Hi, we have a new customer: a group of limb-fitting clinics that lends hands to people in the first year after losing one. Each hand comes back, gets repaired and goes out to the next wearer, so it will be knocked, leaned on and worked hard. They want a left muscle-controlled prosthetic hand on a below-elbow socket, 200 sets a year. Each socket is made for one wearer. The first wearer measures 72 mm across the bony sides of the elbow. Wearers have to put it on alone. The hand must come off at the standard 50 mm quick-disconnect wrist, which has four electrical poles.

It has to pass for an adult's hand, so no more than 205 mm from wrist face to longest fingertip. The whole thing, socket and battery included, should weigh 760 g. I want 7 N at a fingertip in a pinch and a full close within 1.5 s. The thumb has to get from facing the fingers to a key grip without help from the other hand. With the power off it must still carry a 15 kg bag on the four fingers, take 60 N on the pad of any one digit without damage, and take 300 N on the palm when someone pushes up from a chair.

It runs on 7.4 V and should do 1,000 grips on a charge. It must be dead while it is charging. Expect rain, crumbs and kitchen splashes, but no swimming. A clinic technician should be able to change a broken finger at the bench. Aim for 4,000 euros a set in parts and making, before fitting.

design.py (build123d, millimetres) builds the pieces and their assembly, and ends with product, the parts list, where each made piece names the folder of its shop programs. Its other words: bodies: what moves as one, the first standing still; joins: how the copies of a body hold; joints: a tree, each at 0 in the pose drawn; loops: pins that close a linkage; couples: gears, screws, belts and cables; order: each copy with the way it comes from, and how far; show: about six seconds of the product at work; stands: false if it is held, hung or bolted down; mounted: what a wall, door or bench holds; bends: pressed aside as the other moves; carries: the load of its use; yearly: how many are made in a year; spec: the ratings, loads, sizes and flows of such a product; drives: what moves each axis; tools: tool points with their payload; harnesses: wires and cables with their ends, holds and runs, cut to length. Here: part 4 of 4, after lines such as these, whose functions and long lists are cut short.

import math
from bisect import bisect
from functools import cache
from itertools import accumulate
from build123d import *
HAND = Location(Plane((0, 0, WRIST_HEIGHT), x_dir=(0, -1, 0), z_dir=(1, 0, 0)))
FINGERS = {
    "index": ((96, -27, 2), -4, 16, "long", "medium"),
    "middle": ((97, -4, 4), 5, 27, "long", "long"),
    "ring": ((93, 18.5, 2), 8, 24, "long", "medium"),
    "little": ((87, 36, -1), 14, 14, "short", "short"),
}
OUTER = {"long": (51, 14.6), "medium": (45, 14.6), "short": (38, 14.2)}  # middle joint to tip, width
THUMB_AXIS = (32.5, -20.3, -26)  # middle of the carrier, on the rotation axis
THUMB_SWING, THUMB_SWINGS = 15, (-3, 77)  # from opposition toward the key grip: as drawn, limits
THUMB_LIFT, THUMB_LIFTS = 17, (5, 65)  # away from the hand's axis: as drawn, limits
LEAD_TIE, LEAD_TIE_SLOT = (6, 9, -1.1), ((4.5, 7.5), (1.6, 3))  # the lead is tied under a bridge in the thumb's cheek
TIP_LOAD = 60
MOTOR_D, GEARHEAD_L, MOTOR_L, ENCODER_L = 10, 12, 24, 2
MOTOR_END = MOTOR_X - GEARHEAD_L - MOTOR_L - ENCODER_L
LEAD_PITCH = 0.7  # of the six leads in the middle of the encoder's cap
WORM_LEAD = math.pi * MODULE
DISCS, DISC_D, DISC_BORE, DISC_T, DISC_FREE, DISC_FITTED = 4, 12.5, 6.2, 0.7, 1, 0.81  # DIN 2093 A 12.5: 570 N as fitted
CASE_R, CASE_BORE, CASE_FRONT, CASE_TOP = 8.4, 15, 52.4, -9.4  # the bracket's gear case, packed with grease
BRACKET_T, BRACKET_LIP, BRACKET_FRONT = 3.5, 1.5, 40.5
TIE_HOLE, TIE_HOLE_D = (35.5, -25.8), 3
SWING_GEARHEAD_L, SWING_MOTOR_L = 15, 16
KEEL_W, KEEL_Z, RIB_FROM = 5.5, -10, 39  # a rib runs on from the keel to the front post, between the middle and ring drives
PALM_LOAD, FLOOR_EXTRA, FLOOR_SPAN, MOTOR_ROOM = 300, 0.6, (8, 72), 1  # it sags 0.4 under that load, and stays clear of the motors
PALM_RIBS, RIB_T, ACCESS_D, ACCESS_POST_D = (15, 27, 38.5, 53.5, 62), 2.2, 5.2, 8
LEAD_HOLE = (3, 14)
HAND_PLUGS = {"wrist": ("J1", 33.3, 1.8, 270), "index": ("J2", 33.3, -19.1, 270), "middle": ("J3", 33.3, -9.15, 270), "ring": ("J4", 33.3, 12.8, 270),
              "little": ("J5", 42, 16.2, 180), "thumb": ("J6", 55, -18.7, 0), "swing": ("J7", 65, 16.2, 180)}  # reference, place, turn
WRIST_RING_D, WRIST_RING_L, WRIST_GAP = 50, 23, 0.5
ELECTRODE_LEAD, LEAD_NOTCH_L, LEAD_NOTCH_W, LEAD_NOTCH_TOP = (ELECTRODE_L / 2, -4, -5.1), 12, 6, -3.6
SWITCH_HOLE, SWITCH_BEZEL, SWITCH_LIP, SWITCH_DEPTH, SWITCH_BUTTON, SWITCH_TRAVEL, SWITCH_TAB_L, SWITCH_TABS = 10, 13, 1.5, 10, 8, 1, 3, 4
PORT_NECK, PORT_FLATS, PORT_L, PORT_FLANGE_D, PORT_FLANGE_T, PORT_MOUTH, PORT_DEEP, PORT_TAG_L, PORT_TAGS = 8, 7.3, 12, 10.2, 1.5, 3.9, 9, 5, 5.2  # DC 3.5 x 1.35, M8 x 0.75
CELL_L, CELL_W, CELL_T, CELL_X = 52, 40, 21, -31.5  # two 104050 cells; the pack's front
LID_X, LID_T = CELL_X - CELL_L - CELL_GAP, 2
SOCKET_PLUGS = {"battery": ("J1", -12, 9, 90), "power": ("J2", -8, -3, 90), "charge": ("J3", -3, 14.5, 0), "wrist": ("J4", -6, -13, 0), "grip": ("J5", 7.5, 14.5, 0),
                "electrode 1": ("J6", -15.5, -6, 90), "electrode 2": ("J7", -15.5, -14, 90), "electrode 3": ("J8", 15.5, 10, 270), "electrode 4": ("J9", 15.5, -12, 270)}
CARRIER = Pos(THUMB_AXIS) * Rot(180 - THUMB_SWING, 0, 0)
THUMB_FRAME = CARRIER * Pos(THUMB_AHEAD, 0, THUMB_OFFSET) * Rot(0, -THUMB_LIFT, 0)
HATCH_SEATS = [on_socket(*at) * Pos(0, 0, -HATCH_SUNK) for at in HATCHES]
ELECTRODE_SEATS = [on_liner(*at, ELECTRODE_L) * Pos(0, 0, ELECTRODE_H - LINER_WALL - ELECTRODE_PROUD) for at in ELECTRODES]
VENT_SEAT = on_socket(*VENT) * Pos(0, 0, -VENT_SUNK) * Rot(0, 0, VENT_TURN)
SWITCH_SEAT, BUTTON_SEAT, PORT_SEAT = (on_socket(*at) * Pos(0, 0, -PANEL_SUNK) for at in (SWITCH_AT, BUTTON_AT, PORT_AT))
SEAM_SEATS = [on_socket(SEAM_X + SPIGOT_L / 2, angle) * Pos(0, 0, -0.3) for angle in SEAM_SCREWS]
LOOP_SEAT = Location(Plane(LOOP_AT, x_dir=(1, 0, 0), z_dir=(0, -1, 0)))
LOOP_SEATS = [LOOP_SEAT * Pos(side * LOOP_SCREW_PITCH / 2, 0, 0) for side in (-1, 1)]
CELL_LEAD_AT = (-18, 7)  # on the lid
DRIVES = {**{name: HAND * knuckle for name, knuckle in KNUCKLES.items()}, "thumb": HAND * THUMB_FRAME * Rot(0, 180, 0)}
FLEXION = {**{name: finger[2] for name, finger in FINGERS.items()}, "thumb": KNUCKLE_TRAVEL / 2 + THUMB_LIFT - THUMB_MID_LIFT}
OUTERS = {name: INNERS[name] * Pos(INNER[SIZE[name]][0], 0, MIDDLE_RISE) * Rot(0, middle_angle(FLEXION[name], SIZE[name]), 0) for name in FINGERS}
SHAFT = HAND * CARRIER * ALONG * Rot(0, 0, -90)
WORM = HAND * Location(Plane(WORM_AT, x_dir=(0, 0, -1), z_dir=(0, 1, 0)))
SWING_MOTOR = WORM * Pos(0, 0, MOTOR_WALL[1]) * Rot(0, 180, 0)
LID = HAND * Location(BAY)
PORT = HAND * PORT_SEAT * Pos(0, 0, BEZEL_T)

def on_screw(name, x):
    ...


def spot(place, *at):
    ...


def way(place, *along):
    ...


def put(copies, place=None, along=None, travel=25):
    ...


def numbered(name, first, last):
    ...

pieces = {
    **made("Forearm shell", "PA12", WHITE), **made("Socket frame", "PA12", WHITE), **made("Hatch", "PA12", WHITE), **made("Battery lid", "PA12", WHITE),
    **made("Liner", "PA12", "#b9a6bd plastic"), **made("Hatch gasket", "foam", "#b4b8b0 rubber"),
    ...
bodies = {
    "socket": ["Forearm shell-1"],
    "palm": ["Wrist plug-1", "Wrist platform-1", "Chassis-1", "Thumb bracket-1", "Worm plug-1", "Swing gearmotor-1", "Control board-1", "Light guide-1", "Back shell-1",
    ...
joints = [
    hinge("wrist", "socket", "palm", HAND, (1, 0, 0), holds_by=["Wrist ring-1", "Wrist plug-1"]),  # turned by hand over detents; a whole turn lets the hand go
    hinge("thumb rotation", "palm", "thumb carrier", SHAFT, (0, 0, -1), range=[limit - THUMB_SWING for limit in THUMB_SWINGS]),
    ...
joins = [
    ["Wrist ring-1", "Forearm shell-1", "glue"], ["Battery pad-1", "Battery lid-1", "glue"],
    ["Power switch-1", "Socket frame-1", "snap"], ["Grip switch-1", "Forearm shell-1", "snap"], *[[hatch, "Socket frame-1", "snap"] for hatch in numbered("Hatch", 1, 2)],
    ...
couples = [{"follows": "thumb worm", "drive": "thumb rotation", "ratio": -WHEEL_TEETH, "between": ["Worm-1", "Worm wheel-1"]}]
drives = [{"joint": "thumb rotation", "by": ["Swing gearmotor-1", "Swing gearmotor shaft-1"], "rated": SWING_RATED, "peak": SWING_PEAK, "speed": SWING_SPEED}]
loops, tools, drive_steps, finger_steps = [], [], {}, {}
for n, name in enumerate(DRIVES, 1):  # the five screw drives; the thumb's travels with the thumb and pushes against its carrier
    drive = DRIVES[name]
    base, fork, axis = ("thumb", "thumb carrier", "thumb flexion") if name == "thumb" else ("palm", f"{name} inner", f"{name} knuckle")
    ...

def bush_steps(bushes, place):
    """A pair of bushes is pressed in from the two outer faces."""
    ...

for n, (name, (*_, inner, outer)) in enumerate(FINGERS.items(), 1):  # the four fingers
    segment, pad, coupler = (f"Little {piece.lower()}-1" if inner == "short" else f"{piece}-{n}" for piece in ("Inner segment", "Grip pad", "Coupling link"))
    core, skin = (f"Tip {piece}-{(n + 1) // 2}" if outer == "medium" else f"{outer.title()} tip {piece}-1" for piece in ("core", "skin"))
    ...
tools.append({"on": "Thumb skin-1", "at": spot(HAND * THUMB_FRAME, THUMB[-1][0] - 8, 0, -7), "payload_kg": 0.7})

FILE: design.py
thumb_steps = [
    *drive_steps["thumb"],
    {"group": "carrier", "steps": [put("Thumb carrier-1"), *bush_steps(numbered("Joint bush", 9, 10), HAND * CARRIER)]},
    put("@carrier", DRIVES["thumb"], (1, 0, 0.5), 30),
    put(["Joint pin-5", "Crank pin-5"], DRIVES["thumb"], (0, 1, 0)),
    {"group": "thumb sleeve", "steps": [put("Thumb body-1"), put("Thumb skin-1", HAND * THUMB_FRAME, (1, 0, 0), 85)]},  # moulded on
    put("@thumb sleeve", DRIVES["thumb"], (-1, 0, 0), 95),
    put(numbered("Shell screw", 7, 8), DRIVES["thumb"], (0, 0, 1)),
]
swing_steps = [
    put("Thumb bracket-1"),
    put("Shaft bush-1", HAND, (-1, 0, 0)), put("Shaft bush-2", HAND, (1, 0, 0)), put("Shaft bush-3", WORM, (0, 0, -1)),  # the third through the plug's hole
    {"group": "thumb", "steps": thumb_steps}, put("@thumb", HAND * CARRIER, (0, 0, 1), 30),
    {"group": "clutch", "steps": [put("Thumb shaft-1"), *[put(piece, SHAFT, (0, 0, 1)) for piece in ("Worm wheel-1", *numbered("Clutch spring", 1, DISCS), "Clutch nut-1")]]},
    put("@clutch", SHAFT, (0, 0, 1), 35), put("Spring pin-1", SHAFT, (0, 1, 0)),  # the clutch's nut is set on the bench, in threadlocker
    {**put("Worm-1", WORM, (0, 0, -1)), "lead": WORM_LEAD, "at": spot(WORM)}, put("Worm plug-1", WORM, (0, 0, -1)),  # threadlocker keeps the end play set
    put(["Swing gearmotor-1", "Swing gearmotor shaft-1"], WORM, (0, 0, 1)), put("Gear cap-1", HAND, (1, 0, 0), 10),
]

hand_steps = [  # every screw goes in with threadlocker; lead screws, worm, bushes and the links' eyes get PTFE grease
    put("Chassis-1"), put("Wrist platform-1", HAND, (-1, 0, 0)), put(numbered("Foot screw", 1, 4), HAND, (-1, 0, 0)),
    put("Wrist plug-1", HAND, (-1, 0, 0)), put(numbered("Cap screw", 1, 4), HAND, (1, 0, 0), 95),
    put("Control board-1", HAND, (0, 0, 1)), put(numbered("Board screw", 1, 3), HAND, (0, 0, 1)),
    # each finger slides into its cradle from the front; one is changed with the cover peeled back and the shells loose
    *[step for name in FINGERS for step in ({"group": f"{name} finger", "steps": finger_steps[name]}, put(f"@{name} finger", DRIVES[name], (1, 0, 0), 80))],
    put(numbered("Long drive screw", 1, 4) + numbered("Short drive screw", 1, 4), HAND, (0, 0, 1)),
    put("Palm shell-1", HAND, (0, 0, -1), 30), put(numbered("Shell screw", 4, 6), HAND, (0, 0, -1)),
    {"group": "thumb unit", "steps": swing_steps}, put("@thumb unit", HAND, (0, -1, 0), 65), put(numbered("Cap screw", 5, 6), HAND, (0, 0, -1), 60),
    {"group": "back", "steps": [put("Back shell-1"), put("Light guide-1", HAND, (0, 0, -1))]}, put("@back", HAND, (0, 0, 1), 35),
    put(numbered("Shell screw", 1, 3), HAND, (0, 0, 1)),
    put("Palm cover-1", HAND, (1, 0, 0), 200),  # stretched over the digits like a glove, and its cuff and mouth rolled into their grooves
]
order = [
    put("Socket frame-1"), *[put(f"Insert-{n}", HAND * seat, (0, 0, 1)) for n, seat in enumerate(SEAM_SEATS + LOOP_SEATS, 1)],
    put(["Power switch-1", "Power button-1"], HAND * SWITCH_SEAT, (0, 0, 1)),
    put("Port bezel-1", PORT, (0, 0, 1)), put("Charge socket-1", PORT, (0, 0, 1)),
    {"put": ["Charge socket nut-1"], "path": [[13 * v for v in way(PORT, 0, 0, -1)], [20 * v for v in way(PORT, 1, 0, -0.4)], [60 * v for v in way(HAND, 1, 0, 0)]]},
    put("Port cap-1", PORT, (0, 0, 1)),
    put("Liner-1", HAND, (-1, 0, 0), 110),  # in toughened epoxy, with waxed strips in the leads' four ways
    *[{"put": [f"Electrode-{n}", f"Electrode sleeve-{n}"], "path": [[25 * v for v in way(HAND * seat, 0, 0, -1)], [130 * v for v in way(HAND, -1, 0, 0)]]}
      for n, seat in enumerate(ELECTRODE_SEATS, 1)],
    put("Seam seal-1", HAND, (1, 0, 0)),
    {"group": "forearm", "steps": [
        put("Forearm shell-1"), put("Wrist ring-1", HAND, (1, 0, 0), 30), put(["Grip switch-1", "Grip button-1"], HAND * BUTTON_SEAT, (0, 0, 1)),
        put("Vent membrane-1", HAND * VENT_SEAT, (0, 0, 1)), put("Battery-1", LID, (0, 0, 1), 60),
        {"group": "lid", "steps": [put("Battery lid-1"), put("Battery pad-1", LID, (0, 0, -1))]}, put("@lid", LID, (0, 0, 1)), put(numbered("Lid screw", 1, 2), LID, (0, 0, 1)),
        put("Socket board-1", LID, (0, 0, 1)), put(numbered("Lid screw", 3, 4), LID, (0, 0, 1))]},
    put("@forearm", HAND, (1, 0, 0), 45),  # the frame's leads are long enough to be plugged in before it is pushed home
    *[put(f"Seam screw-{n}", HAND * seat, (0, 0, 1)) for n, seat in enumerate(SEAM_SEATS, 1)],
    *[put(f"{piece}-{n}", HAND * seat, (0, 0, 1)) for n, seat in enumerate(HATCH_SEATS, 1) for piece in ("Hatch gasket", "Hatch")],
    put("Shoulder loop-1", HAND * LOOP_SEAT, (0, 0, 1)), put("Loop plate-1", HAND * LOOP_SEAT, (0, 0, 1)),
    *[put(f"Seam screw-{n}", HAND * seat, (0, 0, 1)) for n, seat in enumerate(LOOP_SEATS, len(SEAM_SEATS) + 1)],
    {"group": "hand", "steps": hand_steps}, put("@hand", HAND, (1, 0, 0), 30),
]


# ---------------------------------------------------------------- wiring
# 7.4 V, 3 A: protected pack > F1, 4 A, on the socket board > power switch, which also stops the drives > Q2 > rotary contact in the wrist > control board
# 12 V, 0.8 A: medical class II adapter > charge socket > F2, 1.5 A > blocking diode > charger U3, 8.4 V 1 A, which the pack's thermistor stops > F1 > pack;
# the adapter's voltage opens Q2, so hand and electrodes are dead while it is plugged in
# It also lights the grip button (J5): red until the charger has filled the pack, then green; dark means no adapter or a blown F2. The plugs get a film of contact grease
# 3.3 V in the socket: its controller, which reads the four electrodes (J6 to J9) and the grip button (J5), and answers the hand by I2C
# 3.3 V in the hand: radio microcontroller, six encoders, and the status light on a pin of its own, which blinks when the socket reports a low pack
# Motors: U2 drives index (J2) and middle (J3), U3 ring (J4) and little (J5), U4 thumb flexion (J6) and rotation (J7); shunts limit each to 1 A (rotation 0.6 A).
# The digits close together and are then tightened two at a time, which keeps the sum under 3 A; the wires are listed with their running current
# Each lead also carries its motor's encoder; screws and worm lock themselves, so there are no brakes

def lead(name, step, plug, end, path, wires, holds=None, cover=None, **on_plug):
    """A harness from a unit to its socket on a board; wires are (net, size and colour, amps) from pin 1 on."""
    board, plugs = ("Socket board-1", SOCKET_PLUGS) if plug.startswith("socket ") else ("Control board-1", HAND_PLUGS)
    run = ["unit", *path, "board"]
    return {"name": name, "after": step, "holds": holds or {}, "runs": [{"via": run, "cover": cover} if cover else run],
            "ends": {"unit": end, "board": {"board": board, "ref": plugs[plug.removeprefix("socket ")][0], "keyed": "polarised, and told from its like by a numbered sleeve", **on_plug}},
            "wires": [[net, f"unit.{pin}", f"board.{pin}", *wire] for pin, (net, *wire) in enumerate(wires, 1)]}


def tags(copy, by, place, out, row, pitch):
    return {"on": copy, "by": by, "at": spot(place), "out": way(place, *out), "row": way(place, *row), "pitch": pitch}


def through(place, *points):
    return [spot(place, *p) for p in points]


def motor_wires(name):
    motor = name.upper()
    return [(f"{motor}_M1", "AWG32 PTFE red", 0.35), (f"{motor}_M2", "AWG32 PTFE black", 0.35), ("+3V3", "AWG32 PTFE orange", 0.01), ("GND", "AWG32 PTFE brown", 0.01),
            (f"{motor}_A", "AWG32 PTFE yellow", 0.01), (f"{motor}_B", "AWG32 PTFE green", 0.01)]


def motor_end(copy, face):
    return tags(copy, "lead", face, (0, 0, -1), (1, 0, 0), LEAD_PITCH)


SWITCH_TAGS = Pos(0, 0, 1 - SWITCH_DEPTH - SWITCH_TAB_L)
FINGER_LEADS = {"index": (32, (13, -20, 1), (18, -18, 9)), "middle": (31, (14, -11, 2), (18, -9.5, 10)), "ring": (34, (11.5, 8, -1), (15, 11, 8)),
                "little": (60, (7, 16, -4), (9, 17, 2), (18, 18.5, 4.5), (28, 23, 5), (38, 27, 7))}  # free length, way
ELECTRODE_LEADS = [(105, (-134, 3, 33), (-112, 10, 27)), (105, (-135, 26, 29), (-112, 22, 24)), (105, (-135, 12, -32), (-112, -3, -26)), (105, (-135, 33, -24), (-112, 22, -24))]
THUMB_HOLDS = {"motor": ("tape", "Gearmotor-5", (68, 0, 0)), "barrel": ("glue", "Drive housing-5", (33, 4.6, -1)), "spine": ("glue", "Drive housing-5", (18, 4.6, -1))}
I2C = [("SDA", "AWG28 PTFE white", 0.01), ("SCL", "AWG28 PTFE blue", 0.01)]
harnesses = [
    *[lead(f"{name.title()} motor", "Short drive screw-4", name, motor_end(f"Gearmotor-{n}", on_screw(name, MOTOR_END)),
           [length, *through(HAND, *points)], motor_wires(name)) for n, (name, (length, *points)) in enumerate(FINGER_LEADS.items(), 1)],
    # The thumb's lead is turned back and fixed along the bare drive, before the thumb slides over both
    lead("Thumb motor", "Crank pin-5", "thumb", motor_end("Gearmotor-5", on_screw("thumb", MOTOR_END)),
         [23, *through(HAND * THUMB_FRAME, (81.5, 0, 3), (77, 0, -0.2)), "motor", 37, *through(HAND * THUMB_FRAME, (52, 1.5, -0.2), (41, 4.4, -1)), "barrel", 16, "spine", 14, "root",
          50, *through(HAND, (33, -33, -35), (26, -30, -27), (25, -28, -17)), "palm", 38, *through(HAND, (46, -32, -6), (53, -31, 3))], motor_wires("thumb"),
         {**{name: {"by": by, "on": copy, "at": spot(HAND * THUMB_FRAME, *at), "along": way(HAND * THUMB_FRAME, -1, 0, 0)} for name, (by, copy, at) in THUMB_HOLDS.items()},
          "root": {"tie": "Thumb body-1", "at": spot(HAND * THUMB_FRAME, *LEAD_TIE), "along": way(HAND * THUMB_FRAME, -1, 0.3, 0), "after": "Shell screw-8"},
          "palm": {"tie": "Thumb bracket-1", "at": spot(HAND, TIE_HOLE[0], THUMB_AXIS[1] - CASE_R - 1.1, KEEL_Z - BRACKET_T / 2), "along": way(HAND, 1, 0, 0), "after": "Worm plug-1"}},
         after="Cap screw-6", fitted_in_place=True),
    lead("Swing motor", "Cap screw-6", "swing", motor_end("Swing gearmotor-1", SWING_MOTOR * Pos(0, 0, -SWING_GEARHEAD_L - SWING_MOTOR_L - ENCODER_L)),
         [50, *through(HAND, (46, 28.5, -14.5), (47, 32.5, -8), (49, 31, 1), (58, 28, 8))], motor_wires("swing")),
    lead("Hand supply", "Board screw-3", "wrist", tags("Wrist plug-1", "lead", HAND * Pos(0, *LEAD_HOLE), (1, 0, 0), (0, -1, 0), 0.85), [33, *through(HAND, (15, 6.5, 13))],
         [*[("+7V4", "AWG28 PTFE red", 0.75)] * 3, *[("GND", "AWG28 PTFE black", 0.75)] * 3, *I2C]),
    lead("Wrist supply", "Lid screw-4", "socket wrist", tags("Wrist ring-1", "lead", HAND * Pos(-WRIST_GAP - WRIST_RING_L - 1.2, 2, 0), (-0.3, 1, 0), (0, 0, 1), 2),
         [125, *through(HAND, (-30, 17, 5), (-45, 20, 8), (-80, 26, 8), (-93, 29, 6), (-106, 28, 3))],
         [("+7V4", "AWG22 silicone red", 2.2), ("GND", "AWG22 silicone black", 2.2), *I2C]),
    lead("Pack", "Battery-1", "socket battery", tags("Battery-1", "lead", LID * Pos(*CELL_LEAD_AT, LID_X - CELL_X + CELL_L), (-0.6, 0, 1), (0, 1, 0), 1.8),
         [42, *through(LID, (-23, 7, 8), (-23, 7.5, 19))], [("BAT", "AWG22 silicone red", 2.2), ("NTC", "AWG28 PTFE white", 0.01), ("GND", "AWG22 silicone black", 2.2)], after="Lid screw-4"),
    lead("Grip button", "Grip switch-1", "socket grip", tags("Grip switch-1", "lead", HAND * BUTTON_SEAT * SWITCH_TAGS * Pos(-1, 0, 0), (-1, 0, 0), (0, 1, 0), 0.8),
         [85, *through(HAND, (-70, -16, -10), (-93, -17, -9), (-103, -11, -9))],
         [(net, f"AWG30 PTFE {colour}", 0.01) for net, colour in (("LAMP", "orange"), ("CHARGING", "red"), ("GND", "green"), ("GND", "black"), ("GRIP", "blue"))], cover="twisted", after="Lid screw-4"),
    lead("Power switch", "Power switch-1", "socket power", tags("Power switch-1", "solder", HAND * SWITCH_SEAT * SWITCH_TAGS * Pos(-1, 0, 0), (-1, 0, 0), (0, -1, 0), SWITCH_TABS),
         [75, *through(HAND, (-108, 7, 18))], [("SWITCHED", "AWG22 silicone red", 2.2), ("FUSED", "AWG22 silicone red", 2.2)]),
    lead("Charge", "Charge socket nut-1", "socket charge", tags("Charge socket-1", "solder", PORT * Pos(0.8, 0, 1 - PORT_L - PORT_TAG_L), (1, 0, 0), (0, 1, 0), PORT_TAGS),
         [70], [("CHARGE", "AWG26 silicone red", 0.8), ("GND", "AWG26 silicone black", 0.8)]),
    *[lead(f"Electrode {n}", f"Electrode-{n}", f"socket electrode {n}", tags(f"Electrode-{n}", "lead", HAND * seat * Pos(ELECTRODE_LEAD), (1, 0, 0), (0, 1, 0), 0.8),
           [length, *through(HAND, *points)], [("+3V3", "AWG30 PTFE orange", 0.01), ("GND", "AWG30 PTFE brown", 0.01), (f"EMG{n}", "AWG30 PTFE grey", 0.01)], cover="twisted")
      for n, (seat, (length, *points)) in enumerate(zip(ELECTRODE_SEATS, ELECTRODE_LEADS), 1)],
]


def grip(fingers, lift, swing):
    """Joint values for knuckle angles from straight, and for the thumb's lift and swing."""
    return {**{f"{name} knuckle": angle - FLEXION[name] for name, angle in zip(FINGERS, fingers)}, "thumb flexion": THUMB_LIFT - lift, "thumb rotation": swing - THUMB_SWING}


product = {
    "name": "Myoelectric prosthetic hand on a below-elbow socket",
    "yearly": 200,
    "pieces": pieces, "bodies": bodies, "joins": joins, "joints": joints, "loops": loops, "couples": couples, "drives": drives, "tools": tools,
    # the thumb's root, with the pieces that lie in it, takes the boot along, and its folds open
    "bends": [["Palm cover-1", piece] for piece in ("Thumb body-1", "Thumb skin-1", "Thumb carrier-1", "Drive housing-5", "Drive nut-5", "Shell screw-7")],
    "order": order, "harnesses": harnesses,
    "show": [
        {"move": grip((0, 0, 0, 0), 32, 15), "light": True, "seconds": 0.6},  # open
        {"move": grip((38, 46, 74, 76), 17, 5), "seconds": 1.1},  # tripod pinch
        {"move": {**grip((0, 0, 0, 0), 32, 16), "wrist": 60}, "seconds": 1.1},  # open, turned
        {"move": grip((72, 72, 74, 78), 32, 15), "seconds": 1.1},  # power grip
        {"move": grip((0, 72, 74, 78), 24, 28), "seconds": 1},  # pointing
        {"move": grip((32, 10, 5, 0), 10, 20), "seconds": 1.1},  # fine pinch
        {"move": {**grip([FLEXION[name] for name in FINGERS], THUMB_LIFT, THUMB_SWING), "wrist": 0}, "seconds": 0.9},
    ],
    "carries": [{"on": [*numbered("Inner segment", 1, 3), "Little inner segment-1"], "newtons": 150, "way": way(HAND, 1, 0, 0)}],  # the hook load
    "stands": False, "mounted": ["Liner-1"],  # its wings hang on the elbow
    "spec": {"grams": 380 + 380, "volts": 7.4,
             "loads": [{"on": "Long tip core-1", "newtons": TIP_LOAD, "way": way(OUTERS["middle"], 0, 0, 1), "at": spot(OUTERS["middle"], OUTER["long"][0] - 7, 0, -4.5)},
                       {"on": "Palm shell-1", "newtons": PALM_LOAD, "way": way(HAND, 0, 0, 1), "at": spot(HAND, PALM_RIBS[1], 5, -24)}]},  # pushing up from a chair
}
